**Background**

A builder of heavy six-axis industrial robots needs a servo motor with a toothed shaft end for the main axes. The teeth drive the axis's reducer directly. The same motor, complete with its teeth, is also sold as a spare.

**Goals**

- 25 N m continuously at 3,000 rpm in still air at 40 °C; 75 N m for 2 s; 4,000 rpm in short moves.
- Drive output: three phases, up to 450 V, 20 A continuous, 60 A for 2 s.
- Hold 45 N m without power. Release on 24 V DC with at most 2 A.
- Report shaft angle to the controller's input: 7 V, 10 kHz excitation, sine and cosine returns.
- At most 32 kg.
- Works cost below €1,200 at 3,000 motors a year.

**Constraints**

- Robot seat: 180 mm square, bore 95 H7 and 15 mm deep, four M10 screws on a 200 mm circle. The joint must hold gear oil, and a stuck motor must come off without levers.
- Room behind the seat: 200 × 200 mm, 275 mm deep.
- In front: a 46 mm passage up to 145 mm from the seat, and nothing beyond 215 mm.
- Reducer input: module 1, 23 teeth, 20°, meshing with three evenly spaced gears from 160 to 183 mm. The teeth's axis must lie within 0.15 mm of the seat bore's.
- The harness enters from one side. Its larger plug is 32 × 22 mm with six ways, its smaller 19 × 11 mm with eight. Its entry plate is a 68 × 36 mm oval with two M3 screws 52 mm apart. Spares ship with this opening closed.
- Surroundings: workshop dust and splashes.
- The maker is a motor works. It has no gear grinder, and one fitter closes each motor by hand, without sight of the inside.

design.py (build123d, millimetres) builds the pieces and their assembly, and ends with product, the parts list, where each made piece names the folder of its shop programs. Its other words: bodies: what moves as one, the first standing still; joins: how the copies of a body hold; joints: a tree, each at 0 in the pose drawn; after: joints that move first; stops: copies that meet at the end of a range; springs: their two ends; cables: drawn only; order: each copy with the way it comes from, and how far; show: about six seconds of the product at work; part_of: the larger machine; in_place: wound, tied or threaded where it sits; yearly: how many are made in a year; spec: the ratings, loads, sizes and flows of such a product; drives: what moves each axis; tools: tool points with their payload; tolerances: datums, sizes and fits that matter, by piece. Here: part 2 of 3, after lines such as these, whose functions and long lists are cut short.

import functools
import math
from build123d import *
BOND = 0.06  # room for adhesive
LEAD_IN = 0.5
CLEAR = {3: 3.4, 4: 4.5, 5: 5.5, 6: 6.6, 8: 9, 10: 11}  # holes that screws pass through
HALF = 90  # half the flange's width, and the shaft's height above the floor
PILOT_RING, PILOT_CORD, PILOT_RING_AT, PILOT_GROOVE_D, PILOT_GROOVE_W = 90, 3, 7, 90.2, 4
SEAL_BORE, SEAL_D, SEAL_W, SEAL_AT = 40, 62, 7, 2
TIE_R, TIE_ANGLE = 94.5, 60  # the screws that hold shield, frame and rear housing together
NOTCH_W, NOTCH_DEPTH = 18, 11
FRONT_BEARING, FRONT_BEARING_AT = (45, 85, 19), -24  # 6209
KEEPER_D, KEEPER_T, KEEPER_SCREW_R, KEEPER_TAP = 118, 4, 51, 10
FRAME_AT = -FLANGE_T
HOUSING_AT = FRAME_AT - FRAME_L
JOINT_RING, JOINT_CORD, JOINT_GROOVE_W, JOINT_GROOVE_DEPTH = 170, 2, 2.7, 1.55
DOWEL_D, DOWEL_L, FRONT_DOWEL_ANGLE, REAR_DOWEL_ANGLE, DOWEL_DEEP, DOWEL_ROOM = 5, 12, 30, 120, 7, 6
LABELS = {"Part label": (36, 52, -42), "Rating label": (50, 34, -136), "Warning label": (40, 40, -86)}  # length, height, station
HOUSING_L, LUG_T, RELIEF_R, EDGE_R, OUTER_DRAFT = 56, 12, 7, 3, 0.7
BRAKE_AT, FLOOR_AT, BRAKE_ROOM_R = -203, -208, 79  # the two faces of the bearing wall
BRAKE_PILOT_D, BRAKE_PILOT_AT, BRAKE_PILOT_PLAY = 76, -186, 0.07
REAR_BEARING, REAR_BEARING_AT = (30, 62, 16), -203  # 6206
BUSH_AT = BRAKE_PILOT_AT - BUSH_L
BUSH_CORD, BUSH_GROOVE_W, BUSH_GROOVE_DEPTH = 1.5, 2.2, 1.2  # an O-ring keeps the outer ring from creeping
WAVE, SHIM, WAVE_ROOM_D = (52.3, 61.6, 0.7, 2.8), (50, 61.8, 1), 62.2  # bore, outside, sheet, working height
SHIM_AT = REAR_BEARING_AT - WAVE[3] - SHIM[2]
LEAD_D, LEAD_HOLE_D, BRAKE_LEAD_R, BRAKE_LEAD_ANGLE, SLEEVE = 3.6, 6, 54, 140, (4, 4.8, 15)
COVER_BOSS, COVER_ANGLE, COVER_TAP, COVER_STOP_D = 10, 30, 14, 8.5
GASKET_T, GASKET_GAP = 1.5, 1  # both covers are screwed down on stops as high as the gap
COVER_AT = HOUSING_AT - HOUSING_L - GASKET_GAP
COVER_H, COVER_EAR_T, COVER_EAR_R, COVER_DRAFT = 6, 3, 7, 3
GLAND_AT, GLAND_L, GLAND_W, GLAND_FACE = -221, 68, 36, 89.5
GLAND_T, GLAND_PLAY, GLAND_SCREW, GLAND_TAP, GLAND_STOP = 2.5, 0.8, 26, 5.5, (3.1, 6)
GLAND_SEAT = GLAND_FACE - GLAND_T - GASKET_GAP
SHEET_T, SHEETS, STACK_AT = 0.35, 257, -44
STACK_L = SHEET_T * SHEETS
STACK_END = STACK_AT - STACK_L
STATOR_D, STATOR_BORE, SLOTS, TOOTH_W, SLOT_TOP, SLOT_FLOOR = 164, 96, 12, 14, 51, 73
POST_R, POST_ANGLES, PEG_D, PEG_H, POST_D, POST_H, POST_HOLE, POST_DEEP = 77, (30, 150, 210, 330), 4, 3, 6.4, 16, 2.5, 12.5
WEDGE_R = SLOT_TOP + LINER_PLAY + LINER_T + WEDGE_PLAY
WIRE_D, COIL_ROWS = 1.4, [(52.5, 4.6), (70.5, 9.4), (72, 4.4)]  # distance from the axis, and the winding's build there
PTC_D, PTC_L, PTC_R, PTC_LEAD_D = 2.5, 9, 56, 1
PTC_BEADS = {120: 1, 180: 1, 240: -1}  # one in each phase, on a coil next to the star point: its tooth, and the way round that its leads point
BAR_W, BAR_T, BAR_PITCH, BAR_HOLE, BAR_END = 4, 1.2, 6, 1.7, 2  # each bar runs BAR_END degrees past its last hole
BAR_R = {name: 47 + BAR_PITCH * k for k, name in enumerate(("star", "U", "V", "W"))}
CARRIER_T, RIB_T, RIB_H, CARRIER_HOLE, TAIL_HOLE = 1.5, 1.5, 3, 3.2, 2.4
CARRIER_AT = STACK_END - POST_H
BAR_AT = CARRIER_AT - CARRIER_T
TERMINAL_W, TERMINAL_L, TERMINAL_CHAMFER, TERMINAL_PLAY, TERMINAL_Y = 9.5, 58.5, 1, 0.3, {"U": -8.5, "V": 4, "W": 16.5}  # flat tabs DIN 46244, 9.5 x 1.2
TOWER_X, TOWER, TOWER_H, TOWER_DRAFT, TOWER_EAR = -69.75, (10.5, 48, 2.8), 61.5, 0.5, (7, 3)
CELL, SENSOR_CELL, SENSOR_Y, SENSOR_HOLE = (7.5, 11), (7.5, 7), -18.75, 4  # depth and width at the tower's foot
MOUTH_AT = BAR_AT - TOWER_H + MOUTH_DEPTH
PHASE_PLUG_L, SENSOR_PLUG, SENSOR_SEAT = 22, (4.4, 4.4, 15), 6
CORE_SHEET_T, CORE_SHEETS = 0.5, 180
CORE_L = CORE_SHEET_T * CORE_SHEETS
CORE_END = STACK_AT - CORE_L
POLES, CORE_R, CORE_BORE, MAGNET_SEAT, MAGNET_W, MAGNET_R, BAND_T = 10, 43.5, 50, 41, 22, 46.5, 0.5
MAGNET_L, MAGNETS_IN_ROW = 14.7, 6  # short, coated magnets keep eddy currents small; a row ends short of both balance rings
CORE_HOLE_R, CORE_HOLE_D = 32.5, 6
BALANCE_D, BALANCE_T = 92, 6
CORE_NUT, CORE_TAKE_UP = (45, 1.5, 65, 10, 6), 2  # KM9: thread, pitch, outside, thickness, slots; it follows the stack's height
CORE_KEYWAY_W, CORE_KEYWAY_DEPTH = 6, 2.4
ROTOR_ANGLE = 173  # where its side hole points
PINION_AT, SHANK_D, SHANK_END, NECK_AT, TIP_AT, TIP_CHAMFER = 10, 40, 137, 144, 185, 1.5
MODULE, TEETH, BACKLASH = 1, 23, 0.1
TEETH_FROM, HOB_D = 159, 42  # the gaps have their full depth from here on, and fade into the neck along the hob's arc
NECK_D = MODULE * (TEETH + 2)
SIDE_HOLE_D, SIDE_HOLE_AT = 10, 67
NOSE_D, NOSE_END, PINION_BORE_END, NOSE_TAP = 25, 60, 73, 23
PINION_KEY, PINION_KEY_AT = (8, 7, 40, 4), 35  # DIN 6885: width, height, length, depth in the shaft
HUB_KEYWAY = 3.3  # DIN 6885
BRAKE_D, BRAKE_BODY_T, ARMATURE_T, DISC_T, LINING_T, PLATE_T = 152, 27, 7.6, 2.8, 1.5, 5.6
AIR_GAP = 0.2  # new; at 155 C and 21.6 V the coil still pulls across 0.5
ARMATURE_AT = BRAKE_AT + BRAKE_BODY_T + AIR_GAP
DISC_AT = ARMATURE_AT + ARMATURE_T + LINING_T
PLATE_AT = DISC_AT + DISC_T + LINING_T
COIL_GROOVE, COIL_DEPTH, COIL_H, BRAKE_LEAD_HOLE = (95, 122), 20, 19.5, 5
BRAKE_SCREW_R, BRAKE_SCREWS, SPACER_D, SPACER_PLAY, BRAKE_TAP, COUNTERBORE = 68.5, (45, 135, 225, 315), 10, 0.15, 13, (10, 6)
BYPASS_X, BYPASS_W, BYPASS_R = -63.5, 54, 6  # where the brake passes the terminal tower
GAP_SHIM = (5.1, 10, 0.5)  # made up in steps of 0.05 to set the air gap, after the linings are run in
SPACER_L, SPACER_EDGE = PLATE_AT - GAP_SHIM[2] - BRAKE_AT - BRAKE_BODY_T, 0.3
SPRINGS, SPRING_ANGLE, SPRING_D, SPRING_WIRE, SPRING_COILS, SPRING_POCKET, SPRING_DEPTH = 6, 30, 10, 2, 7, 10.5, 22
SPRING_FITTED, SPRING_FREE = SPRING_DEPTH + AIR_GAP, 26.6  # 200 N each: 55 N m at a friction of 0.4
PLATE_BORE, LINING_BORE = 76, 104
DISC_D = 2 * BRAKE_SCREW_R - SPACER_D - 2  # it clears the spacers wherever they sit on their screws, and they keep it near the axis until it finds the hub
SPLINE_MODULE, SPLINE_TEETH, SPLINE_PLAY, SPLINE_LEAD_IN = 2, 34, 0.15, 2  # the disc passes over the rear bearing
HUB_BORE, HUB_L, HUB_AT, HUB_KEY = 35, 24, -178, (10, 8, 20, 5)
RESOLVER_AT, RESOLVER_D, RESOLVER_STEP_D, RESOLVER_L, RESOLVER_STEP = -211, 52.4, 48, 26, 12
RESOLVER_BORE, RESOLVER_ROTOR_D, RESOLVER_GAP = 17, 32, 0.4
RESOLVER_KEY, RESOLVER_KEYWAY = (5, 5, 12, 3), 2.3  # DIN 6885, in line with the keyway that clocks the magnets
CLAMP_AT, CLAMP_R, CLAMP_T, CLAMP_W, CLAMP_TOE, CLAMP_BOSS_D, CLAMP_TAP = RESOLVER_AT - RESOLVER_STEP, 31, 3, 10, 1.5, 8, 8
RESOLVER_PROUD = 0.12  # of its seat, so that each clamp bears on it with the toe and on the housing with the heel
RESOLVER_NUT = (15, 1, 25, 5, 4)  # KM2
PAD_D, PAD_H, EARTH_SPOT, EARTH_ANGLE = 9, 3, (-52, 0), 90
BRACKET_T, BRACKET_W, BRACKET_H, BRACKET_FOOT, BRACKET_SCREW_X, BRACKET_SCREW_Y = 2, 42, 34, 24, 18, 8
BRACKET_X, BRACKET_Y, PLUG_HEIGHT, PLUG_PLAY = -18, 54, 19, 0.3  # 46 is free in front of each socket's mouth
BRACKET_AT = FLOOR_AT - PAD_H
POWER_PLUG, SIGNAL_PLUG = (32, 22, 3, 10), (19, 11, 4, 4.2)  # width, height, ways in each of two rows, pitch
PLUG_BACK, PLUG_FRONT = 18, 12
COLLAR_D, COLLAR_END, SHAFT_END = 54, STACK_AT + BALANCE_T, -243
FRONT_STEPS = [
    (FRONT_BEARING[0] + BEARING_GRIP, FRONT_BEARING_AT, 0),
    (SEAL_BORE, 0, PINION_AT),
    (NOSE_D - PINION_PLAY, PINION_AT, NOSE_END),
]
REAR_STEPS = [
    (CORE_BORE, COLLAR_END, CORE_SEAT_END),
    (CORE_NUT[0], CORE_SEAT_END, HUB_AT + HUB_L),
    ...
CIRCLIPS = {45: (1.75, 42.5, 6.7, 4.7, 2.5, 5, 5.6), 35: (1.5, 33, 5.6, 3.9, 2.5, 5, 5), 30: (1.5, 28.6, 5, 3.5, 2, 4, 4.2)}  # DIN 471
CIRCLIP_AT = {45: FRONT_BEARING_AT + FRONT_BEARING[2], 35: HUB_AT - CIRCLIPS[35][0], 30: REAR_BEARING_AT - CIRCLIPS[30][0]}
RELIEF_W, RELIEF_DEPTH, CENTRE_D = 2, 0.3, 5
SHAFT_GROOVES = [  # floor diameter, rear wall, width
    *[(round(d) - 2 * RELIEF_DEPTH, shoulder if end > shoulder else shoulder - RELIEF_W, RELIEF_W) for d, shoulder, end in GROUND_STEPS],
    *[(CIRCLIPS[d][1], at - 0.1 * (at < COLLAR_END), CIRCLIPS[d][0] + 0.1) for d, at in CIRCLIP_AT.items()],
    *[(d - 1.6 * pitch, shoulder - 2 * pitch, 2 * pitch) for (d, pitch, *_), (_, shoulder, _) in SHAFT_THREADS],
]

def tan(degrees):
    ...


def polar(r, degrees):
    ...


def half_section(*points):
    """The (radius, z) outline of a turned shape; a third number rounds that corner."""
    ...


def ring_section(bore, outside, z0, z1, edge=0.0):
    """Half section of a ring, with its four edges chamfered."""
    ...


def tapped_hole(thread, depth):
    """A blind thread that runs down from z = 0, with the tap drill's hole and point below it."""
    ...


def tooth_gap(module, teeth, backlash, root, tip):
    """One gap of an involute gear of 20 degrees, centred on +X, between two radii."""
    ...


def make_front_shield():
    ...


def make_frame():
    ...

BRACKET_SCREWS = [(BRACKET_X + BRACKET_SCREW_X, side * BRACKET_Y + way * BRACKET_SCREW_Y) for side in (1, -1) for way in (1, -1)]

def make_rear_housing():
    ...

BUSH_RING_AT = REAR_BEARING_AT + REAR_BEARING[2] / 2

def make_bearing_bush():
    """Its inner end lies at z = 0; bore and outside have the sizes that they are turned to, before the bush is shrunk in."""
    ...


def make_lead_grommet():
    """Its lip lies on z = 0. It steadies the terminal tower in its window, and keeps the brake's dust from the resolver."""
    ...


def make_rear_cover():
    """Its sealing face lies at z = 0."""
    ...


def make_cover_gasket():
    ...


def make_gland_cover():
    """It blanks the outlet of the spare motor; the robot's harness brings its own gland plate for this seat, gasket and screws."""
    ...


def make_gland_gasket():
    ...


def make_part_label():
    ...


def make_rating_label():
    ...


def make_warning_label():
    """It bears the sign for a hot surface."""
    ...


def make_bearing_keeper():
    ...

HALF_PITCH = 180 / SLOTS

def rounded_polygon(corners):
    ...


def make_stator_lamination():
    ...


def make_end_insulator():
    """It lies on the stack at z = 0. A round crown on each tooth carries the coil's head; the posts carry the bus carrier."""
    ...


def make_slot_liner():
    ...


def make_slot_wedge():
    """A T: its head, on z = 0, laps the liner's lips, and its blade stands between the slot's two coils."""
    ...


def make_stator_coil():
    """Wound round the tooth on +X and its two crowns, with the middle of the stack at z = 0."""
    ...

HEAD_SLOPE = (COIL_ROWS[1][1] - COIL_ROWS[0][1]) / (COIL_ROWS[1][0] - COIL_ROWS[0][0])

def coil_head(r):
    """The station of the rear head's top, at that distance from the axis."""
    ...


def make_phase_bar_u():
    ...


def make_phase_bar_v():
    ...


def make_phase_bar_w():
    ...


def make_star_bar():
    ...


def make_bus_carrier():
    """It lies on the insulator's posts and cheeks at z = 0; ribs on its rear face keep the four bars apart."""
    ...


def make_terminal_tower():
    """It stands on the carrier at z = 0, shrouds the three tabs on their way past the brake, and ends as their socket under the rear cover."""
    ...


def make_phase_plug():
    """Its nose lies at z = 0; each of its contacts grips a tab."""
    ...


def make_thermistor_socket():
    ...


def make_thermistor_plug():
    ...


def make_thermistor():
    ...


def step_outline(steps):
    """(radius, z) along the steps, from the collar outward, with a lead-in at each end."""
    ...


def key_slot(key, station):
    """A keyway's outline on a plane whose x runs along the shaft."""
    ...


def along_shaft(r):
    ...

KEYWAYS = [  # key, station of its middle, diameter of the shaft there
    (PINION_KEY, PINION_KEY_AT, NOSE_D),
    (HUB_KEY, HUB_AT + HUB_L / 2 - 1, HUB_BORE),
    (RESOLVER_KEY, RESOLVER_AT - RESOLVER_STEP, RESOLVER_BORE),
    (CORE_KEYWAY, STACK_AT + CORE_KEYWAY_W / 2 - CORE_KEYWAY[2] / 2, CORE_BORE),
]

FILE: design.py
def make_shaft():
    """z = 0 lies in the flange's face; the keyways face +X."""
    collar = [(COLLAR_D / 2, COLLAR_END), (COLLAR_D / 2, FRONT_BEARING_AT)]
    centre = [(0, SHAFT_END + CENTRE_D / 2 / tan(30)), (CENTRE_D / 2, SHAFT_END)]
    with BuildPart() as shaft:
        revolve(half_section(*centre, *step_outline(REAR_STEPS)[::-1], *collar, *step_outline(FRONT_STEPS), (0, NOSE_END)), Axis.Z)
        for floor, rear, width in SHAFT_GROOVES:
            revolve(ring_section(floor, COLLAR_D, rear, rear + width), Axis.Z, mode=Mode.SUBTRACT)
        for key, station, d in KEYWAYS:
            extrude(along_shaft(d / 2 - key[3]) * key_slot(key, station), key[3] + 1, mode=Mode.SUBTRACT)
        with Locations((0, 0, NOSE_END)):
            add(tapped_hole(8, NOSE_TAP), mode=Mode.SUBTRACT)
    return shaft.part


def make_rotor_lamination():
    with BuildPart() as lamination:
        with BuildSketch():
            Circle(CORE_R)
            Circle((CORE_BORE + BOND) / 2, mode=Mode.SUBTRACT)
            with Locations((CORE_BORE / 2, 0)):
                RectangleRounded(2 * CORE_KEYWAY_DEPTH - 0.6, CORE_KEYWAY_W - 0.1, 0.5)  # the tab that runs in the shaft's keyway
            with PolarLocations(MAGNET_SEAT + 3, POLES):
                Rectangle(6, MAGNET_W + 0.2, mode=Mode.SUBTRACT)
            with PolarLocations(CORE_HOLE_R, POLES):
                Circle(CORE_HOLE_D / 2, mode=Mode.SUBTRACT)
        extrude(amount=CORE_SHEET_T)
    return lamination.part


def make_magnet():
    """Flat below and arched above, so that it thins toward its edges."""
    with BuildPart() as magnet:
        with BuildSketch():
            Rectangle(MAGNET_R, MAGNET_W, align=(Align.MIN, Align.CENTER))
            with Locations((-MAGNET_SEAT, 0)):
                Circle(MAGNET_R, mode=Mode.INTERSECT)
        extrude(amount=MAGNET_L)
    return magnet.part


def make_magnet_band():
    with BuildPart() as band:
        revolve(ring_section(2 * MAGNET_R, 2 * (MAGNET_R + BAND_T), 0, MAGNETS_IN_ROW * MAGNET_L), Axis.Z)
    return band.part


def make_balance_ring():
    with BuildPart() as ring:
        revolve(ring_section(CORE_BORE + BOND, BALANCE_D, 0, BALANCE_T, LEAD_IN), Axis.Z)
    return ring.part


def pinion_outline():
    return [(SHANK_D / 2 - LEAD_IN, PINION_AT), (SHANK_D / 2, PINION_AT + LEAD_IN), (SHANK_D / 2, SHANK_END), (NECK_D / 2, NECK_AT),
            (NECK_D / 2, TIP_AT - TIP_CHAMFER), (NECK_D / 2 - TIP_CHAMFER, TIP_AT)]


def pinion_bore():
    """From the mouth inward: the seat on the shaft's nose, and a relief for the grinding wheel."""
    seat, relief = NOSE_D / 2, NOSE_D / 2 + RELIEF_DEPTH
    return [(seat + LEAD_IN, PINION_AT), (seat, PINION_AT + LEAD_IN), (seat, NOSE_END), (relief, NOSE_END + 1), (relief, PINION_BORE_END)]


PINION_ROOT = MODULE * (TEETH / 2 - 1.25)


def pinion_gap():
    return tooth_gap(MODULE, TEETH, BACKLASH, PINION_ROOT, NECK_D / 2 + 0.2)


def make_pinion():
    """z = 0 lies in the flange's face; keyway and side hole face +X."""
    bore, section = NOSE_D / 2, Plane.XY.offset(TEETH_FROM) * pinion_gap()
    with BuildPart() as gap:
        extrude(section, TIP_AT - TEETH_FROM, dir=(0, 0, 1))
        revolve(section, Axis((PINION_ROOT + HOB_D / 2, 0, TEETH_FROM), (0, -1, 0)), 30)
    with BuildPart() as pinion:
        revolve(half_section(*pinion_outline(), (CLEAR[8] / 2, TIP_AT), (CLEAR[8] / 2, PINION_BORE_END), (*pinion_bore()[-1], 0.5), *pinion_bore()[-2::-1]), Axis.Z)
        with BuildSketch(Plane.XY.offset(PINION_AT)):
            Rectangle(bore + HUB_KEYWAY, PINION_KEY[0], align=(Align.MIN, Align.CENTER))
        extrude(amount=SIDE_HOLE_AT - PINION_AT, mode=Mode.SUBTRACT)
        with BuildSketch(along_shaft(0)):  # the keyway's tool runs out here
            with Locations((SIDE_HOLE_AT, 0)):
                Circle(SIDE_HOLE_D / 2)
        extrude(amount=SHANK_D, mode=Mode.SUBTRACT)
        with PolarLocations(0, TEETH, 180 / TEETH):
            add(gap.part, mode=Mode.SUBTRACT)
    return pinion.part


# ---------------------------------------------------------------- brake


def bypass():
    """The notch that lets the terminal tower by."""
    with BuildSketch() as notch:
        with Locations((BYPASS_X, 0)):
            RectangleRounded(BYPASS_W, BYPASS_W, BYPASS_R, align=(Align.MAX, Align.CENTER))
    return notch.sketch


def make_brake_body():
    """Its back lies at z = 0."""
    with BuildPart() as body:
        revolve(ring_section(BRAKE_PILOT_D, BRAKE_D, 0, BRAKE_BODY_T, LEAD_IN), Axis.Z)
        revolve(ring_section(*COIL_GROOVE, BRAKE_BODY_T - COIL_DEPTH, BRAKE_BODY_T), Axis.Z, mode=Mode.SUBTRACT)
        extrude(bypass(), BRAKE_BODY_T, mode=Mode.SUBTRACT)
        with BuildSketch(Plane.XY.offset(BRAKE_BODY_T)):
            with PolarLocations(BRAKE_SCREW_R, SPRINGS, SPRING_ANGLE):
                Circle(SPRING_POCKET / 2)
        extrude(amount=-SPRING_DEPTH, mode=Mode.SUBTRACT)
        with Locations(*[Pos(*polar(BRAKE_SCREW_R, 120 * k)) * Rot(X=180) for k in range(3)]):
            CounterBoreHole(CLEAR[5] / 2, COUNTERBORE[0] / 2, COUNTERBORE[1])
        with Locations(*[Pos(*polar(BRAKE_SCREW_R, a)) * Rot(X=180) for a in BRAKE_SCREWS]):
            add(tapped_hole(6, BRAKE_TAP), mode=Mode.SUBTRACT)
        with Locations(polar(BRAKE_LEAD_R, BRAKE_LEAD_ANGLE)):
            Hole(BRAKE_LEAD_HOLE / 2)
    return body.part


def make_brake_coil():
    with BuildPart() as coil:
        revolve(ring_section(COIL_GROOVE[0] + 0.4, COIL_GROOVE[1] - 0.4, 0, COIL_H, 1), Axis.Z)
    return coil.part


def armature_outline():
    with BuildSketch() as outline:
        Circle(BRAKE_D / 2)
        Circle(PLATE_BORE / 2, mode=Mode.SUBTRACT)
        add(bypass(), mode=Mode.SUBTRACT)
    return outline.sketch


def make_armature():
    with BuildPart() as armature:
        extrude(armature_outline(), ARMATURE_T)
        with PolarLocations(BRAKE_SCREW_R, 3):
            Hole(SPACER_D / 2)  # the spacers guide it and take its torque
    return armature.part


def plate_outline():
    """Its flat clears the terminal tower and the screws in the tower's ears."""
    with BuildSketch() as outline:
        Circle(BRAKE_D / 2)
        Circle(PLATE_BORE / 2, mode=Mode.SUBTRACT)
        with Locations((BYPASS_X, 0)):
            Rectangle(BRAKE_D, BRAKE_D, align=(Align.MAX, Align.CENTER), mode=Mode.SUBTRACT)
    return outline.sketch


def make_brake_plate():
    with BuildPart() as plate:
        extrude(plate_outline(), PLATE_T)
        with PolarLocations(BRAKE_SCREW_R, 3):
            Hole(5 / 2)  # M5
    return plate.part


def make_brake_spacer():
    with BuildPart() as spacer:
        revolve(ring_section(CLEAR[5], SPACER_D - SPACER_PLAY, 0, SPACER_L), Axis.Z)
        chamfer(spacer.edges().filter_by(GeomType.CIRCLE).group_by(SortBy.RADIUS)[-1], SPACER_EDGE)
    return spacer.part


def make_brake_spring():
    with BuildPart() as spring:
        revolve(ring_section(SPRING_D - 2 * SPRING_WIRE, SPRING_D, 0, SPRING_FITTED), Axis.Z)
    return spring.part


def spline_outline(backlash, root, tip):
    with BuildSketch() as spline:
        Circle(tip)
        with PolarLocations(0, SPLINE_TEETH, 180 / SPLINE_TEETH):
            add(tooth_gap(SPLINE_MODULE, SPLINE_TEETH, backlash, root, tip + 0.3), mode=Mode.SUBTRACT)
    return spline.sketch


SPLINE_R = SPLINE_MODULE * SPLINE_TEETH / 2
SPLINE_ROOT = SPLINE_R - 0.6 * SPLINE_MODULE  # where the disc's stub teeth end


def disc_spline():
    return spline_outline(-SPLINE_PLAY, SPLINE_ROOT, SPLINE_R + 1.2 * SPLINE_MODULE)


def make_brake_hub():
    """Its teeth are chamfered at the rear, z = 0, where the disc goes on."""
    bore, tip, e = HUB_BORE / 2, SPLINE_R + SPLINE_MODULE, LEAD_IN
    with BuildPart() as hub:
        extrude(spline_outline(0, SPLINE_R - 1.25 * SPLINE_MODULE, tip), HUB_L)
        revolve(half_section((bore + e, 0), (tip - SPLINE_LEAD_IN, 0), (tip, SPLINE_LEAD_IN), (tip, HUB_L - e), (tip - e, HUB_L), (bore + e, HUB_L), (bore, HUB_L - e), (bore, e)),
                Axis.Z, mode=Mode.INTERSECT)
        with BuildSketch():
            Rectangle(HUB_BORE / 2 + HUB_KEYWAY, HUB_KEY[0], align=(Align.MIN, Align.CENTER))
        extrude(amount=HUB_L, mode=Mode.SUBTRACT)
    return hub.part


def make_brake_disc():
    with BuildPart() as disc:
        with BuildSketch():
            Circle(DISC_D / 2)
            add(disc_spline(), mode=Mode.SUBTRACT)
        extrude(amount=DISC_T)
    return disc.part


def make_brake_lining():
    with BuildPart() as lining:  # resin-bonded friction compound, pressed like bakelite
        revolve(ring_section(LINING_BORE, DISC_D, 0, LINING_T), Axis.Z)
    return lining.part


# ---------------------------------------------------------------- resolver and connectors


def make_resolver_stator():
    bore = RESOLVER_ROTOR_D / 2 + RESOLVER_GAP
    with BuildPart() as stator:
        revolve(half_section((bore, 0), (RESOLVER_D / 2 - LEAD_IN, 0), (RESOLVER_D / 2, -LEAD_IN), (RESOLVER_D / 2, -RESOLVER_STEP), (RESOLVER_STEP_D / 2, -RESOLVER_STEP),
                             (RESOLVER_STEP_D / 2, -RESOLVER_L, 1), (bore, -RESOLVER_L)), Axis.Z)
    return stator.part


def make_resolver_rotor():
    with BuildPart() as rotor:
        revolve(ring_section(RESOLVER_BORE, RESOLVER_ROTOR_D, -RESOLVER_L, 0, 0.3), Axis.Z)
        with BuildSketch():
            Rectangle(RESOLVER_BORE / 2 + RESOLVER_KEYWAY, RESOLVER_KEY[0], align=(Align.MIN, Align.CENTER))
        extrude(amount=-RESOLVER_L, mode=Mode.SUBTRACT)
    return rotor.part


def make_resolver_clamp():
    """The screw stands at the origin; the toe points to -X."""
    with BuildPart() as clamp:
        with BuildSketch():
            with Locations((-CLAMP_TOE / 2, 0)):
                SlotCenterToCenter(CLAMP_TOE, CLAMP_W)
            Circle(CLEAR[3] / 2, mode=Mode.SUBTRACT)
        extrude(amount=CLAMP_T)
    return clamp.part


def bracket(plug):
    """An angle whose foot lies on z = 0 and runs to +X; the connector snaps into its upright."""
    t = BRACKET_T
    profile = [(0, 0, 2 * t), (BRACKET_FOOT, 0, 0), (BRACKET_FOOT, t, 0), (t, t, t), (t, BRACKET_H, 0), (0, BRACKET_H, 0)]
    with BuildPart() as angle:
        extrude(Plane.XZ * rounded_polygon(profile), BRACKET_W / 2, both=True)
        with BuildSketch(Plane.YZ):
            with Locations((0, PLUG_HEIGHT)):
                Rectangle(plug[0] + PLUG_PLAY, plug[1] + PLUG_PLAY)
        extrude(amount=t, mode=Mode.SUBTRACT)
        with Locations((BRACKET_SCREW_X, BRACKET_SCREW_Y), (BRACKET_SCREW_X, -BRACKET_SCREW_Y)):
            Hole(CLEAR[4] / 2)
    return angle.part


def make_power_bracket():
    return bracket(POWER_PLUG)


def make_signal_bracket():
    return bracket(SIGNAL_PLUG)


def receptacle(plug):
    """A keyed panel receptacle: its collar bears on the panel at x = 0, its mouth faces +X."""
    width, height, ways, pitch = plug
    catch = BRACKET_T + 0.1
    with BuildPart() as housing:
        with Locations(((PLUG_FRONT - PLUG_BACK) / 2, 0, 0)):
            Box(PLUG_FRONT + PLUG_BACK, width, height)
        Box(1.5, width + 4, height + 2, align=(Align.MAX, Align.CENTER, Align.CENTER))
        with BuildSketch(Plane.XY):
            for side in (1, -1):  # the two latches
                Polygon((catch, side * (width / 2 - 0.5)), (catch + 4, side * (width / 2 - 0.5)), (catch + 4, side * width / 2), (catch, side * (width / 2 + 0.6)), align=None)
        extrude(amount=2, both=True)
        with BuildSketch(Plane.YZ.offset(PLUG_FRONT)):
            with GridLocations(pitch, pitch, ways, 2):
                RectangleRounded(0.8 * pitch, 0.8 * pitch, 0.15 * pitch)
            with Locations((pitch / 2, height / 2 - 0.8)):
                Rectangle(1.2, 1.6)  # the key
        extrude(amount=-PLUG_FRONT + 3, mode=Mode.SUBTRACT)
    return housing.part


def make_power_connector():
    return receptacle(POWER_PLUG)


def make_signal_connector():
    return receptacle(SIGNAL_PLUG)


LUG_W, LUG_PALM, LUG_TUBE, LUG_END, LUG_BARREL = 8, 1.6, 4.2, 14, 7
EARTH_WASHER = (4.3, 9, 0.5)  # DIN 137


def make_earth_lug():
    with BuildPart() as lug:
        with BuildSketch():
            Circle(LUG_W / 2)
            Rectangle(LUG_END - LUG_BARREL + 0.5, LUG_TUBE, align=(Align.MIN, Align.CENTER))
            Circle(4.3 / 2, mode=Mode.SUBTRACT)
        extrude(amount=LUG_PALM)
        with BuildSketch(Plane.YZ.offset(LUG_END)):
            with Locations((0, LUG_TUBE / 2)):
                Circle(LUG_TUBE / 2)
                Circle(1.3, mode=Mode.SUBTRACT)
        extrude(amount=-LUG_BARREL)
    return lug.part


# ---------------------------------------------------------------- standard parts

CAP_HEADS = {3: (5.5, 2.5), 5: (8.5, 4), 6: (10, 5), 8: (13, 6), 10: (16, 8)}  # ISO 4762: head, key
SUNK_HEAD = 6.72  # ISO 10642 M3


def screw(outline, d, length, top, key):
    """The head's outline from the shank outward and up, on a plain shank; key is a hexagon's width, or None for a cross."""
    tip = min(0.12 * d, 0.6)
    with BuildPart() as part:
        revolve(half_section((0, -length), (d / 2 - tip, -length), (d / 2, tip - length), *outline, (0, top)), Axis.Z)
        with BuildSketch(Plane.XY.offset(top)):
            if key:
                RegularPolygon(key / 2, 6, major_radius=False)
            else:
                Rectangle(d, 0.2 * d)
                Rectangle(0.2 * d, d)
        extrude(amount=-0.55 * (top or d / 2), mode=Mode.SUBTRACT)
    return part.part


@functools.cache
def cap_screw(d, length):
    head, key = CAP_HEADS[d]
    return screw([(d / 2, 0), (head / 2, 0), (head / 2, 0.9 * d), (head / 2 - 0.09 * d, d)], d, length, d, key)


@functools.cache
def button_screw(length):
    """ISO 7380 M5"""
    return screw([(2.5, 0), (4.75, 0), (4.75, 0.4), (3.9, 1.7, 3), (1.9, 2.75)], 5, length, 2.75, 3)


@functools.cache
def pan_screw(d, length, head, high):
    return screw([(d / 2, 0), (head / 2, 0), (head / 2, high, high / 2)], d, length, high, None)


def sunk_screw(length):
    return screw([(1.5, 1.5 - SUNK_HEAD / 2), (SUNK_HEAD / 2, 0)], 3, length, 0, 2)


def make_dowel():
    with BuildPart() as dowel:
        Cylinder(DOWEL_D / 2, DOWEL_L, align=(Align.CENTER, Align.CENTER, Align.MIN))
        chamfer(dowel.edges().filter_by(GeomType.CIRCLE), 0.5)
    return dowel.part


def parallel_key(key):
    with BuildPart() as part:
        extrude(key_slot(key, 0), key[1])
        chamfer(part.faces().sort_by(Axis.Z)[0].edges() + part.faces().sort_by(Axis.Z)[-1].edges(), 0.3)
    return part.part


def raceway(sizes, play=0.0):
    """The ring that the balls sweep."""
    bore, outside, width = sizes
    with BuildSketch(Plane.XZ) as ball:
        with Locations(((bore + outside) / 4, width / 2)):
            Circle(0.15 * (outside - bore) + play)
    return ball.sketch


def bearing_inner(sizes):
    bore, outside, width = sizes
    with BuildPart() as ring:
        revolve(ring_section(bore, bore + 0.3 * (outside - bore), 0, width, 0.8), Axis.Z)
        revolve(raceway(sizes, 0.05), Axis.Z, mode=Mode.SUBTRACT)
    return ring.part


def bearing_outer(sizes):
    """The outer ring, with the balls and seals as a band that stands back from its faces."""
    bore, outside, width = sizes
    lip, land, r = (bore + 0.3 * (outside - bore)) / 2 + 0.05, (outside - 0.25 * (outside - bore)) / 2, outside / 2
    with BuildPart() as ring:
        revolve(half_section((lip, 0.8), (land, 0.8), (land, 0), (r, 0, 1), (r, width, 1), (land, width), (land, width - 0.8), (lip, width - 0.8)), Axis.Z)
        revolve(raceway(sizes), Axis.Z)
    return ring.part


def circlip(d):
    thick, groove, lug, back, hole, wide, gap = CIRCLIPS[d]
    inner, across = groove / 2, (gap + wide) / 2
    with BuildPart() as ring:
        with BuildSketch():
            with Locations((0, 0.2 * back)):
                Circle(inner + 0.8 * back)
            with Locations((-across, -0.6 * inner), (across, -0.6 * inner)):
                Rectangle(wide, inner + lug, align=(Align.CENTER, Align.MAX))
            Circle(inner + lug, mode=Mode.INTERSECT)
            Circle(inner, mode=Mode.SUBTRACT)
            Rectangle(gap, inner + 2 * lug, align=(Align.CENTER, Align.MAX), mode=Mode.SUBTRACT)
            down = math.sqrt((inner + lug - hole) ** 2 - across**2)
            with Locations((-across, -down), (across, -down)):
                Circle(hole / 2, mode=Mode.SUBTRACT)
        extrude(amount=thick)
    return ring.part


def make_shaft_seal():
    """The air side lies at z = 0; the lip and its spring face the oil."""
    r, h, w = SEAL_BORE / 2, (SEAL_D - SEAL_BORE) / 2, SEAL_W
    case = [(0.93, 0), (1, 0.1), (1, 0.9), (0.93, 1), (0.76, 1), (0.72, 0.95), (0.72, 0.28)]
    lips = [(0.3, 0.28), (0.25, 0.42), (0.3, 0.56), (0.41, 0.62), (0.41, 0.7), (0.3, 0.76), (0.36, 0.88), (0.3, 0.95), (0.23, 0.95), (0, 0.72), (0.205, 0.28), (0.21, 0.18), (0, 0.12), (0, 0.06), (0.22, 0)]
    with BuildPart() as seal:
        revolve(half_section(*[(r + a * h, b * w) for a, b in case], *[(r + a * w, b * w) for a, b in lips]), Axis.Z)
    return seal.part


def o_ring(bore, cord):
    with BuildPart() as ring:
        Torus((bore + cord) / 2, cord / 2)
    return ring.part


def make_wave_washer():
    bore, outside, sheet, high = WAVE
    rims = [Edge.make_spline([(*polar(d / 2, a), (high - sheet) / 2 * (1 + math.cos(math.radians(3 * a)))) for a in range(0, 360, 10)], periodic=True) for d in (bore, outside)]
    with BuildPart() as washer:
        extrude(Face.make_surface_from_curves(*rims), amount=sheet, dir=(0, 0, 1))
    return washer.part


def plain_ring(bore, outside, length):
    with BuildPart() as ring:
        revolve(ring_section(bore, outside, 0, length), Axis.Z)
    return ring.part


def lock_nut(sizes):
    thread, _, outside, thick, slot = sizes
    with BuildPart() as nut:
        revolve(ring_section(thread, outside, 0, thick), Axis.Z)
        chamfer(nut.edges().filter_by(GeomType.CIRCLE).group_by(SortBy.RADIUS)[-1], 1)
        with BuildSketch():
            with PolarLocations(outside / 2, 4):
                Rectangle(slot, slot)
        extrude(amount=thick, mode=Mode.SUBTRACT)
    return nut.part


# ---------------------------------------------------------------- assembly

SHAFT_LINE = Location(Plane((0, 0, HALF), x_dir=(0, 1, 0), z_dir=(1, 0, 0)))
REARWARD = Rot(X=180)


def at(station, r=0.0, angle=0.0):
    """A place at that station, r out from the shaft and turned by angle about it."""
    return SHAFT_LINE * Rot(Z=angle) * Pos(r, 0, station)


def on_side(out, station):
    """A place on the labelled side, with z outward."""
    return SHAFT_LINE * Location(Plane((out, 0, station), x_dir=(0, 1, 0), z_dir=(1, 0, 0)))


def key_place(key, station, d):
    return at(0, 0, ROTOR_ANGLE) * Location(along_shaft(d / 2 - key[3])) * Pos(X=station)


TIES = [TIE_ANGLE + 90 * k for k in range(4)]
THIRDS = [0, 120, 240]
TEETH_ANGLES = [2 * HALF_PITCH * k for k in range(SLOTS)]
STACK_MIDDLE = STACK_AT - STACK_L / 2
SPRING_ANGLES = [SPRING_ANGLE + 360 / SPRINGS * k for k in range(SPRINGS)]
SPRING_AT = BRAKE_AT + BRAKE_BODY_T - SPRING_DEPTH
PTC_AT = coil_head(PTC_R) - PTC_D / 2 * math.hypot(1, HEAD_SLOPE)
MAGNETS_AT = STACK_AT - (CORE_L + MAGNETS_IN_ROW * MAGNET_L) / 2
JOINT_RING_SUNK = JOINT_GROOVE_DEPTH / 2
COIL_AT = BRAKE_AT + BRAKE_BODY_T - COIL_DEPTH
CLAMP_ARM = CLAMP_R - RESOLVER_D / 2
CLAMP_TILT = math.degrees(RESOLVER_PROUD / (CLAMP_ARM + CLAMP_BOSS_D / 2))

if __name__ == "__main__":
    stator_sheet, rotor_sheet, insulator, liner, wedge, coil = make_stator_lamination(), make_rotor_lamination(), make_end_insulator(), make_slot_liner(), make_slot_wedge(), make_stator_coil()
    magnet, balance_ring, spacer, spring, lining, clamp = make_magnet(), make_balance_ring(), make_brake_spacer(), make_brake_spring(), make_brake_lining(), make_resolver_clamp()
    dowel, joint_ring, gland_screw = make_dowel(), o_ring(JOINT_RING, JOINT_CORD), sunk_screw(8)
    gland_stop, gap_shim, thermistor = plain_ring(*GLAND_STOP, GASKET_GAP), plain_ring(*GAP_SHIM), make_thermistor()
    assembly = Compound(children=[
        at(0) * make_front_shield(),  # Front shield-1
        at(FRAME_AT) * make_frame(),  # Frame-1
        at(HOUSING_AT) * make_rear_housing(),  # Rear housing-1
        at(BUSH_AT) * make_bearing_bush(),  # Bearing bush-1
        at(BUSH_RING_AT) * o_ring(REAR_BEARING[1], BUSH_CORD),  # Bush O-ring-1
        at(FLOOR_AT, TOWER_X) * REARWARD * make_lead_grommet(),  # Lead grommet-1
        at(COVER_AT - (GASKET_T - GASKET_GAP) / 2) * make_cover_gasket(),  # Cover gasket-1
        at(COVER_AT) * make_rear_cover(),  # Rear cover-1
        on_side(GLAND_SEAT - (GASKET_T - GASKET_GAP) / 2, GLAND_AT) * make_gland_gasket(),  # Gland gasket-1
        *[on_side(GLAND_SEAT, GLAND_AT) * Pos(X=side * GLAND_SCREW) * gland_stop for side in (1, -1)],  # Gland stop
        on_side(GLAND_FACE - GLAND_T, GLAND_AT) * make_gland_cover(),  # Gland cover-1
        on_side(HALF, LABELS["Part label"][2]) * make_part_label(),  # Part label-1
        on_side(HALF, LABELS["Rating label"][2]) * make_rating_label(),  # Rating label-1
        on_side(HALF, LABELS["Warning label"][2]) * make_warning_label(),  # Warning label-1
        *[at(-NOTCH_DEPTH, TIE_R, a) * cap_screw(10, 30) for a in TIES],  # Shield screw
        *[at(HOUSING_AT - LUG_T, TIE_R, a) * REARWARD * cap_screw(8, 30) for a in TIES],  # Housing screw
        *[at(COVER_AT - COVER_EAR_T, TIE_R, COVER_ANGLE + 90 * k) * REARWARD * button_screw(16) for k in range(4)],  # Cover screw
        *[on_side(GLAND_FACE, GLAND_AT) * Pos(X=side * GLAND_SCREW) * gland_screw for side in (1, -1)],  # Gland screw

        *[at(station, TIE_R, a) * dowel for station, a in ((FRAME_AT - DOWEL_DEEP, FRONT_DOWEL_ANGLE), (HOUSING_AT + DOWEL_DEEP - DOWEL_L, REAR_DOWEL_ANGLE))],  # Dowel
        *[at(station) * joint_ring for station in (FRAME_AT - JOINT_RING_SUNK, HOUSING_AT + JOINT_RING_SUNK)],  # Joint O-ring
        at(PILOT_RING_AT) * o_ring(PILOT_RING, PILOT_CORD),  # Pilot O-ring-1
        at(SEAL_AT) * make_shaft_seal(),  # Shaft seal-1
        at(FRONT_BEARING_AT) * bearing_outer(FRONT_BEARING),  # Front bearing outer ring-1
        at(FRONT_BEARING_AT) * bearing_inner(FRONT_BEARING),  # Front bearing inner ring-1
        at(FRONT_BEARING_AT - KEEPER_T) * make_bearing_keeper(),  # Bearing keeper-1
        *[at(FRONT_BEARING_AT - KEEPER_T, KEEPER_SCREW_R, 45 + 90 * k) * REARWARD * button_screw(12) for k in range(4)],  # Keeper screw
        at(REAR_BEARING_AT) * bearing_outer(REAR_BEARING),  # Rear bearing outer ring-1
        at(REAR_BEARING_AT) * bearing_inner(REAR_BEARING),  # Rear bearing inner ring-1
        at(REAR_BEARING_AT - WAVE[3]) * make_wave_washer(),  # Wave washer-1
        at(SHIM_AT) * plain_ring(*SHIM),  # Shim-1
        *[at(STACK_AT - (k + 1) * SHEET_T) * stator_sheet for k in range(SHEETS)],  # Stator lamination
        at(STACK_AT) * insulator,  # End insulator-1
        at(STACK_END) * REARWARD * insulator,  # End insulator-2
        *[at(STACK_MIDDLE, SLOT_FLOOR, a + HALF_PITCH) * liner for a in TEETH_ANGLES],  # Slot liner
        *[at(STACK_MIDDLE, COIL_ROWS[0][0], a) * coil for a in TEETH_ANGLES],  # Stator coil
        *[at(STACK_MIDDLE, 0, a + HALF_PITCH) * Location(along_shaft(WEDGE_R)) * wedge for a in TEETH_ANGLES],  # Slot wedge
        *[at(PTC_AT, PTC_R, a) * Rot(Z=90 * way) * Pos(X=-PTC_L / 2) * thermistor for a, way in PTC_BEADS.items()],  # Thermistor
        at(CARRIER_AT) * make_bus_carrier(),  # Bus carrier-1
        at(BAR_AT - BAR_T) * make_star_bar(),  # Star bar-1
        at(BAR_AT) * make_phase_bar_u(),  # Phase bar U-1
        at(BAR_AT) * make_phase_bar_v(),  # Phase bar V-1
        at(BAR_AT) * make_phase_bar_w(),  # Phase bar W-1
        at(BAR_AT, TOWER_X) * make_terminal_tower(),  # Terminal tower-1
        *[at(BAR_AT - TOWER_EAR[1] * (a in POST_ANGLES[1:3]), POST_R, a) * REARWARD * pan_screw(2.9, 13, 5.5, 2.4) for a in POST_ANGLES],  # Carrier screw
        at(MOUTH_AT, TOWER_X) * make_phase_plug(),  # Phase plug-1
        at(MOUTH_AT, TOWER_X) * Pos(Y=SENSOR_Y) * make_thermistor_socket(),  # Thermistor socket-1
        at(MOUTH_AT - SENSOR_SEAT, TOWER_X) * Pos(Y=SENSOR_Y) * make_thermistor_plug(),  # Thermistor plug-1
        at(0, 0, ROTOR_ANGLE) * make_shaft(),  # Shaft-1
        *[at(station) * balance_ring for station in (STACK_AT, CORE_END - BALANCE_T)],  # Balance ring
        *[at(STACK_AT - (k + 1) * CORE_SHEET_T, 0, ROTOR_ANGLE) * rotor_sheet for k in range(CORE_SHEETS)],  # Rotor lamination
        *[at(MAGNETS_AT + k * MAGNET_L, MAGNET_SEAT, ROTOR_ANGLE + 360 / POLES * pole) * magnet for pole in range(POLES) for k in range(MAGNETS_IN_ROW)[::-1]],  # Magnet
        at(MAGNETS_AT) * make_magnet_band(),  # Magnet band-1
        at(CORE_END - BALANCE_T - CORE_NUT[3]) * lock_nut(CORE_NUT),  # Core nut-1
        at(CIRCLIP_AT[45]) * circlip(45),  # Front circlip-1
        at(CIRCLIP_AT[35]) * circlip(35),  # Hub circlip-1
        at(CIRCLIP_AT[30]) * circlip(30),  # Rear circlip-1
        key_place(*KEYWAYS[0]) * parallel_key(PINION_KEY),  # Pinion key-1
        at(0, 0, ROTOR_ANGLE) * make_pinion(),  # Pinion-1
        at(TIP_AT, 0, ROTOR_ANGLE) * cap_screw(8, 140),  # Pinion screw-1
        key_place(*KEYWAYS[1]) * parallel_key(HUB_KEY),  # Hub key-1
        at(HUB_AT, 0, ROTOR_ANGLE) * make_brake_hub(),  # Brake hub-1
        at(DISC_AT, 0, ROTOR_ANGLE) * make_brake_disc(),  # Brake disc-1
        *[at(station) * lining for station in (DISC_AT - LINING_T, DISC_AT + DISC_T)],  # Brake lining
        at(BRAKE_AT) * make_brake_body(),  # Brake body-1
        at(COIL_AT) * make_brake_coil(),  # Brake coil-1
        at(COIL_AT - SLEEVE[2], BRAKE_LEAD_R, BRAKE_LEAD_ANGLE) * plain_ring(*SLEEVE),  # Brake lead sleeve-1
        *[at(SPRING_AT, BRAKE_SCREW_R, a) * spring for a in SPRING_ANGLES],  # Brake spring
        at(ARMATURE_AT) * make_armature(),  # Armature-1
        *[at(BRAKE_AT + BRAKE_BODY_T, BRAKE_SCREW_R, a) * spacer for a in THIRDS],  # Brake spacer
        *[at(PLATE_AT - GAP_SHIM[2], BRAKE_SCREW_R, a) * gap_shim for a in THIRDS],  # Gap shim
        at(PLATE_AT) * make_brake_plate(),  # Brake plate-1
        *[at(BRAKE_AT + COUNTERBORE[1], BRAKE_SCREW_R, a) * REARWARD * cap_screw(5, 40) for a in THIRDS],  # Spacer screw
        *[at(FLOOR_AT, BRAKE_SCREW_R, a) * REARWARD * cap_screw(6, 16) for a in BRAKE_SCREWS],  # Brake screw
        at(RESOLVER_AT) * make_resolver_stator(),  # Resolver stator-1
        key_place(*KEYWAYS[2]) * parallel_key(RESOLVER_KEY),  # Resolver key-1
        at(RESOLVER_AT, 0, ROTOR_ANGLE) * make_resolver_rotor(),  # Resolver rotor-1
        at(RESOLVER_AT - RESOLVER_L - RESOLVER_NUT[3]) * lock_nut(RESOLVER_NUT),  # Resolver nut-1
        *[at(CLAMP_AT, RESOLVER_D / 2, a) * Rot(Y=-CLAMP_TILT) * Pos(CLAMP_ARM, 0, -CLAMP_T) * clamp for a in THIRDS],  # Resolver clamp
        *[at(CLAMP_AT - CLAMP_T + CLAMP_ARM * tan(CLAMP_TILT), CLAMP_R, a) * REARWARD * cap_screw(3, 8) for a in THIRDS],  # Clamp screw
        at(BRACKET_AT) * Pos(BRACKET_X, BRACKET_Y) * REARWARD * make_power_bracket(),  # Power bracket-1
        at(BRACKET_AT) * Pos(BRACKET_X, -BRACKET_Y) * REARWARD * make_signal_bracket(),  # Signal bracket-1
        at(BRACKET_AT - PLUG_HEIGHT) * Pos(BRACKET_X, BRACKET_Y) * REARWARD * make_power_connector(),  # Power connector-1
        at(BRACKET_AT - PLUG_HEIGHT) * Pos(BRACKET_X, -BRACKET_Y) * REARWARD * make_signal_connector(),  # Signal connector-1
        *[at(BRACKET_AT - BRACKET_T) * Pos(*spot) * REARWARD * pan_screw(4, 8, 8, 3.1) for spot in BRACKET_SCREWS],  # Bracket screw
        at(BRACKET_AT) * Pos(*EARTH_SPOT) * Rot(Z=EARTH_ANGLE) * REARWARD * make_earth_lug(),  # Earth lug-1
        at(BRACKET_AT - LUG_PALM) * Pos(*EARTH_SPOT) * REARWARD * plain_ring(*EARTH_WASHER),  # Earth washer-1
        at(BRACKET_AT - LUG_PALM - EARTH_WASHER[2]) * Pos(*EARTH_SPOT) * REARWARD * pan_screw(4, 8, 8, 3.1),  # Earth screw-1
    ])


def spot(x, y, station):
    """A point of the motor's section, in the product's frame."""
    return [round(station, 2), round(x, 2), round(HALF + y, 2)]


def lead(d, finish, *way):
    """A wire inside the fixed housing, through (x, y, station, heading) in the motor's section."""
    return {"d": d, "finish": finish, "through": [["stator", spot(x, y, station), [heading[2], heading[0], heading[1]]] for x, y, station, heading in way]}


def copies(name, count):
    return [f"{name}-{k + 1}" for k in range(count)]


def one_by_one(names, way, travel):
    return [{"put": [name], "from": way, "travel": travel} for name in names]


def made(name, material, finish, **more):
    return {name: {"folder": name.lower().replace(" ", "_"), "material": material, "finish": finish, **more}}


def bought(name, what, finish, material=None, grams=None, **more):
    return {name: {"bought": what, "finish": finish, **({"material": material, "grams": grams} if material else {}), **more}}


def nut_thread(sizes):
    return [{"male": False, "d": sizes[0], "pitch": sizes[1], "from": [0, 0, 0], "to": [0, 0, sizes[3]]}]


def held(tolerance, *rounds):
    """Round faces on a piece's axis, as (diameter, z), that keep within plus or minus tolerance of their drawn size."""
    return [{"at": [0, 0, z], "d": round(d, 2), "size": [-tolerance, tolerance]} for d, z in rounds]


def way_out(angle):
    return [0, *(round(v, 4) for v in polar(1, angle))]


def pin(plug, side, column, row):
    """Where a wire enters the back of a connector."""
    return BRACKET_X - PLUG_BACK, side * BRACKET_Y + column * plug[3], BRACKET_AT - PLUG_HEIGHT + row * plug[3] / 2, (1, 0, 0)


def from_plug(phase):
    return TOWER_X, TERMINAL_Y[phase], MOUTH_AT - PHASE_PLUG_L, BACK


def coil_tail(name, angle):
    """A coil's own wire, from its head through the carrier into the hole of its bar, where it is brazed."""
    r = BAR_R[name]
    start, heading = (r, BACK) if r > COIL_ROWS[0][0] else (COIL_ROWS[0][0] + WIRE_D, (*polar(-1, angle), -0.9))  # over the inner cheek to the star bar
    return lead(WIRE_D, "copper", (*polar(start, angle), coil_head(start), heading), *[(*polar(r, angle), station, BACK) for station in (CARRIER_AT - CARRIER_T / 2, BAR_AT - BAR_T)])


def along_ring(r, angle, station, way=1):
    """A point of a wire that runs round the axis."""
    return *polar(r, angle), station, (*polar(way, angle + 90), 0)


def crossover(angle):
    """The wire runs on from the coil at that angle to its neighbour, over the end of the slot's wedge."""
    return lead(WIRE_D, "copper", *[along_ring(BAR_R["W"], angle + HALF_PITCH + side * 5, STACK_END - 10.5) for side in (-1, 1)])


def at_bead(angle, side):
    """Where a thermistor's outer (1) or inner (-1) lead meets the bead."""
    x, y, _ = Vector(PTC_R + side * 0.6 * PTC_LEAD_D, PTC_BEADS[angle] * PTC_L / 2).rotate(Axis.Z, angle)
    return x, y, PTC_AT, (*polar(1, angle + 90), 0)


def under_carrier(r, *angles):
    return [along_ring(r, angle, CARRIER_AT + 0.8 * PTC_LEAD_D) for angle in angles]


def up_the_tower(side):
    """Outward between two coils' heads, and through the carrier and the tower to the thermistors' socket."""
    y = SENSOR_Y + side * 0.7 * PTC_LEAD_D
    return [(TOWER_X + 4.5, y + 0.5, PTC_AT + 1, (-1, -0.3, 0)), *[(TOWER_X, y, station, BACK) for station in (CARRIER_AT - 0.5, MOUTH_AT)]]


def from_brake(side):
    return [(*polar(BRAKE_LEAD_R - side * 0.9, BRAKE_LEAD_ANGLE), station, BACK) for station in (COIL_AT, COIL_AT - SLEEVE[2])]


ORANGE = "#d9701e paint"
FRONT, REAR, SIDE = [1, 0, 0], [-1, 0, 0], [0, 1, 0]
BACK = (0, 0, -1)
STATOR_SHEETS, ROTOR_SHEETS, MAGNETS = copies("Stator lamination", SHEETS), copies("Rotor lamination", CORE_SHEETS), copies("Magnet", POLES * MAGNETS_IN_ROW)
COILS, LINERS, WEDGES = copies("Stator coil", SLOTS), copies("Slot liner", SLOTS), copies("Slot wedge", SLOTS)
BARS = ["Star bar-1", *(f"Phase bar {phase}-1" for phase in TERMINAL_Y)]
RESOLVER = "brushless frameless resolver size 21, 52.4 x 17 x 26 with keyway, one speed, 7 V 10 kHz"
SHEET_MIDDLE = SHEETS // 2

product = {
    "name": "Robot main-axis servo motor with brake, resolver and pinion",
    "yearly": 3000,
    "part_of": "heavy six-axis industrial robot",
    "pieces": {
        **made("Front shield", "aluminium A356", "aluminium"),
        **made("Frame", "aluminium 6063-T6", ORANGE, inside="aluminium"),
        **made("Rear housing", "aluminium A356", ORANGE),
        **made("Rear cover", "aluminium A380", ORANGE),
        **made("Bearing bush", "steel C45", "steel"),
        **made("Lead grommet", "silicone", "#a5402d rubber"),
        **made("Cover gasket", "foam", "black rubber"),  # both gaskets are closed-cell silicone sponge, squeezed by a third
        **made("Gland cover", "aluminium 5052-H32", ORANGE),
        **made("Gland gasket", "foam", "black rubber"),
        **made("Part label", "PET", "white plastic"),
        **made("Rating label", "PET", "white plastic"),
        **made("Warning label", "PET", "#f2c200 plastic"),
        **made("Bearing keeper", "structural steel S355", "zinc steel"),
        **made("Stator lamination", "electrical steel M270-35A", "steel"),
        **made("End insulator", "PPS-GF40", "#e8e0c8 plastic"),
        **made("Slot liner", "PPSU", "#d9b46a plastic"),  # insulating film for 180 C
        **made("Slot wedge", "PPS-GF40", "#e8e0c8 plastic"),
        **made("Bus carrier", "PPS-GF40", "#e8e0c8 plastic"),
        **made("Terminal tower", "PPS-GF40", "#e8e0c8 plastic"),
        **made("Star bar", "copper", "copper"),
        **made("Phase bar U", "copper", "tin"),
        **made("Phase bar V", "copper", "tin"),
        **made("Phase bar W", "copper", "tin"),
        **made("Shaft", "alloy steel 42CrMo4", "steel"),
        **made("Rotor lamination", "electrical steel M400-50A", "steel"),
        **made("Balance ring", "stainless steel 304", "stainless steel"),
        **made("Pinion", "case-hardening steel 16MnCr5", "steel"),
        **made("Brake body", "mild steel S235", "zinc steel"),
        **made("Armature", "mild steel S235", "steel"),
        **made("Brake plate", "mild steel S235", "steel"),
        **made("Brake spacer", "free-cutting steel 11SMnPb30", "steel"),
        **made("Brake spring", "spring steel", "blackened steel"),
        **made("Brake hub", "steel C45", "blackened steel"),
        **made("Brake disc", "structural steel S355", "steel"),
        **made("Brake lining", "bakelite", "#4a4036 plastic"),
        **made("Resolver clamp", "structural steel S355", "zinc steel"),
        **made("Power bracket", "structural steel S355", "zinc steel"),
        **made("Signal bracket", "structural steel S355", "zinc steel"),
        **bought("Stator coil", "enamelled copper wire 1.4 mm, grade 2, class H, 54 turns needle-wound on the tooth, 8 A", "copper", "copper", 186),
        **bought("Brake coil", "self-bonding enamelled copper wire 0.56 mm, class H, 650 turns, 24 V 37 W", "copper", "copper", 490),
        **bought("Brake lead sleeve", "silicone-coated glass sleeving, bore 4, wall 0.4", "white plastic", "glass fibre", 0.2),
        **bought("Thermistor", "PTC winding thermistor 155 C, bead of a triplet to DIN 44082", "blue plastic", "ceramic", 0.3),
        **bought("Magnet", "sintered NdFeB magnet N38UH, loaf 22 x 5.5 x 14.7, epoxy-coated", "black paint", "NdFeB", 12.3),
        **bought("Magnet band", "glass-fibre banding tape with epoxy, wound 0.5 thick", "#c9c48a plastic", "glass fibre", 24),
        **bought("Front bearing outer ring", "ball bearing 6209-2RZ C3, 45 x 85 x 19, high-temperature polyurea grease", "steel", "bearing steel", 290),
        **bought("Front bearing inner ring", "ball bearing 6209-2RZ C3, 45 x 85 x 19, high-temperature polyurea grease", "steel", "bearing steel", 130),
        **bought("Rear bearing outer ring", "ball bearing 6206-2RZ C3, 30 x 62 x 16, high-temperature polyurea grease", "steel", "bearing steel", 135),
        **bought("Rear bearing inner ring", "ball bearing 6206-2RZ C3, 30 x 62 x 16, high-temperature polyurea grease", "steel", "bearing steel", 65),
        **bought("Wave washer", "wave spring washer for bearing 6206, 61.6 x 52.3 x 0.7, 120 N", "bright steel", "spring steel", 4.6),
        **bought("Shim", "shim ring 50 x 62 x 1, steel, DIN 988", "steel", "steel strip, cold rolled", 8.3),
        **bought("Gap shim", "shim ring 5 x 10 x 0.5, steel, DIN 988", "steel", "steel strip, cold rolled", 0.23),
        **bought("Gland stop", "shim ring 3 x 6 x 1, stainless steel, DIN 988", "stainless steel", "stainless steel", 0.16),
        **bought("Shaft seal", "rotary shaft seal 40 x 62 x 7, type AS, FKM", "#46342e rubber", "rubber FKM", 27),
        **bought("Pilot O-ring", f"ORING {PILOT_RING}x{PILOT_CORD}", "black rubber"),
        **bought("Joint O-ring", f"ORING {JOINT_RING}x{JOINT_CORD}", "#46342e rubber"),  # FKM
        **bought("Bush O-ring", f"ORING {REAR_BEARING[1]}x{BUSH_CORD}", "#46342e rubber"),  # FKM
        **bought("Front circlip", "shaft circlip DIN 471 45 x 1.75, groove 42.5 x 1.85", "blackened spring steel", "spring steel", 7.2, flexible=True),
        **bought("Core nut", "slotted lock nut KM9, M45 x 1.5", "blackened steel", "steel", 120, threads=nut_thread(CORE_NUT)),
        **bought("Hub circlip", "shaft circlip DIN 471 35 x 1.5, groove 33 x 1.6", "blackened spring steel", "spring steel", 4.1, flexible=True),
        **bought("Rear circlip", "shaft circlip DIN 471 30 x 1.5, groove 28.6 x 1.6", "blackened spring steel", "spring steel", 3.2, flexible=True),
        **bought("Pinion key", "parallel key DIN6885 A 8 x 7 x 40, steel C45", "bright steel", "steel C45", 16.8),
        **bought("Hub key", "parallel key DIN6885 A 10 x 8 x 20, steel C45", "bright steel", "steel C45", 11.2),
        **bought("Resolver key", "parallel key DIN6885 A 5 x 5 x 12, steel C45", "bright steel", "steel C45", 2.1),
        **bought("Resolver stator", RESOLVER, "steel", "steel and copper", 200),
        **bought("Resolver rotor", RESOLVER, "steel", "steel and copper", 90),
        **bought("Resolver nut", "slotted lock nut KM2, M15 x 1", "blackened steel", "steel", 10, threads=nut_thread(RESOLVER_NUT)),
        **bought("Power connector", "panel receptacle, 6 ways, 10 mm pitch, keyed, crimp contacts 600 V 50 A", "black plastic", "PBT", 35),
        **bought("Signal connector", "panel receptacle, 8 ways, 4.2 mm pitch, keyed, crimp contacts 250 V 5 A, rated 150 C", "white plastic", "PA46", 6),
        **bought("Phase plug", "keyed plug, 3 ways, 12.5 mm pitch, locking receptacles for tabs 9.5 x 1.2, 600 V 50 A, rated 150 C", "black plastic", "PA46", 14),
        **bought("Thermistor socket", "keyed wire socket, 2 ways, 2 mm pitch, crimp contacts 100 V 2 A", "white plastic", "PA46", 0.6),
        **bought("Thermistor plug", "keyed wire plug, 2 ways, 2 mm pitch, crimp contacts 100 V 2 A", "white plastic", "PA46", 0.4),
        **bought("Earth lug", "bare ring terminal 2.5 mm2, M4", "tin", "copper, tinned", 1.2),
        **bought("Dowel", f"ISO2338 {DOWEL_D}x{DOWEL_L}", "steel"),
        **bought("Shield screw", "ISO4762 M10x30", "blackened steel"),
        **bought("Housing screw", "ISO4762 M8x30", ORANGE),
        **bought("Cover screw", "ISO7380 M5x16", ORANGE),
        **bought("Gland screw", "ISO10642 M3x8", ORANGE),
        **bought("Keeper screw", "ISO7380 M5x12", "blackened steel"),
        **bought("Carrier screw", "TAPPING 2.9x13", "zinc steel"),
        **bought("Pinion screw", "ISO4762 M8x140", "zinc steel"),
        **bought("Spacer screw", "ISO4762 M5x40", "blackened steel"),
        **bought("Brake screw", "ISO4762 M6x16", "blackened steel"),
        **bought("Clamp screw", "ISO4762 M3x8", "zinc steel"),
        **bought("Bracket screw", "ISO7045 M4x8", "zinc steel"),
        **bought("Earth washer", "DIN137 M4", "zinc steel"),
        **bought("Earth screw", "ISO7045 M4x8", "zinc steel"),
    },
    "bodies": {
        "stator": ["Front shield-1", "Frame-1", "Rear housing-1"],
        "rotor": ["Shaft-1", *ROTOR_SHEETS, *MAGNETS, "Magnet band-1", *copies("Balance ring", 2), "Front bearing inner ring-1", "Rear bearing inner ring-1",
                  "Front circlip-1", "Core nut-1", "Hub circlip-1", "Rear circlip-1", "Pinion-1", "Pinion key-1", "Pinion screw-1", "Brake hub-1", "Hub key-1",
                  "Brake disc-1", *copies("Brake lining", 2), "Resolver rotor-1", "Resolver key-1", "Resolver nut-1"],  # the disc also floats along its spline, by the air gap
        "armature": ["Armature-1"],
    },
    "joins": [
        *[[a, b, "glue"] for sheets in (STATOR_SHEETS, ROTOR_SHEETS) for a, b in zip(sheets, sheets[1:])],  # baked bonding varnish
        *[[STATOR_SHEETS[k], "Frame-1", "glue"] for k in (0, SHEET_MIDDLE, -10)],
        *[[ROTOR_SHEETS[k], "Shaft-1", "glue"] for k in (5, CORE_SHEETS // 2, -1)],
        *[[magnet, ROTOR_SHEETS[round((k % MAGNETS_IN_ROW + 0.5) * CORE_SHEETS / MAGNETS_IN_ROW)], "glue"] for k, magnet in enumerate(MAGNETS)],
        ["Magnet band-1", "Magnet-2", "glue"],
        *[[ring, "Shaft-1", "glue"] for ring in copies("Balance ring", 2)],
        *[[ring, "Shaft-1", "press"] for ring in ("Front bearing inner ring-1", "Rear bearing inner ring-1")],
        *[[name, "Shaft-1", "glue"] for name in ("Pinion screw-1", "Core nut-1", "Resolver nut-1")],  # thread locker, which the screws of keeper, brake, clamps and brackets get too
        ["End insulator-1", STATOR_SHEETS[0], "glue"], ["End insulator-2", STATOR_SHEETS[-1], "glue"],  # the impregnating resin
        *[[liner, STATOR_SHEETS[SHEET_MIDDLE], "glue"] for liner in LINERS],
        *[[wedge, liner, "glue"] for wedge, liner in zip(WEDGES, LINERS)],
        *[[coil, "End insulator-1", "glue"] for coil in COILS],
        *[[bead, COILS[TEETH_ANGLES.index(a)], "glue"] for bead, a in zip(copies("Thermistor", 3), PTC_BEADS)],
        *[[bar, "Bus carrier-1", "glue"] for bar in BARS],
        ["Thermistor socket-1", "Terminal tower-1", "glue"],
        ["Phase plug-1", "Phase bar V-1", "press"], ["Thermistor plug-1", "Thermistor socket-1", "press"],  # their contacts grip
        ["Bearing bush-1", "Rear housing-1", "press"],  # shrunk into the warm housing
        ["Front shield-1", "Frame-1", "press"], ["Rear housing-1", "Frame-1", "press"],  # the warm frame shrinks onto their spigots
        ["Shaft seal-1", "Front shield-1", "press"],
        *[[dowel, "Frame-1", "press"] for dowel in copies("Dowel", 2)],
        ["Lead grommet-1", "Rear housing-1", "press"],
        ["Brake coil-1", "Brake body-1", "glue"], ["Brake lead sleeve-1", "Brake body-1", "glue"],  # potted
        *[[lining, "Brake disc-1", "glue"] for lining in copies("Brake lining", 2)],
        ["Power connector-1", "Power bracket-1", "snap"], ["Signal connector-1", "Signal bracket-1", "snap"],
        ["Part label-1", "Frame-1", "glue"], ["Rating label-1", "Frame-1", "glue"], ["Warning label-1", "Frame-1", "glue"],
    ],
    "joints": [
        {"name": "brake", "type": "slide", "on": "stator", "moves": "armature", "at": spot(0, 0, ARMATURE_AT), "axis": REAR, "range": [0, AIR_GAP]},  # the brake coil pulls it open
        {"name": "rotor", "type": "hinge", "on": "stator", "moves": "rotor", "at": spot(0, 0, 0), "axis": FRONT, "after": {"brake": AIR_GAP}},
    ],
    "stops": [
        {"joint": "brake", "at": 0, "between": ["Armature-1", "Brake lining-1"]},
        {"joint": "brake", "at": AIR_GAP, "between": ["Armature-1", "Brake body-1"]},
    ],
    "springs": [{"copy": name, "from": ["stator", spot(*polar(BRAKE_SCREW_R, a), SPRING_AT)], "to": ["armature", spot(*polar(BRAKE_SCREW_R, a), ARMATURE_AT)]}
                for name, a in zip(copies("Brake spring", SPRINGS), SPRING_ANGLES)],
    "drives": [
        {"joint": "rotor", "by": ["Stator coil-1", "Magnet-2"], "rated": 25, "peak": 75, "speed": 24000, "brake": True},  # 1.6 N m/A when hot; rated speed 3000 rpm, top speed 4000
    ],
    "tools": [{"on": "Pinion-1", "at": spot(0, 0, (TEETH_FROM + TIP_AT) / 2), "payload_kg": 0}],
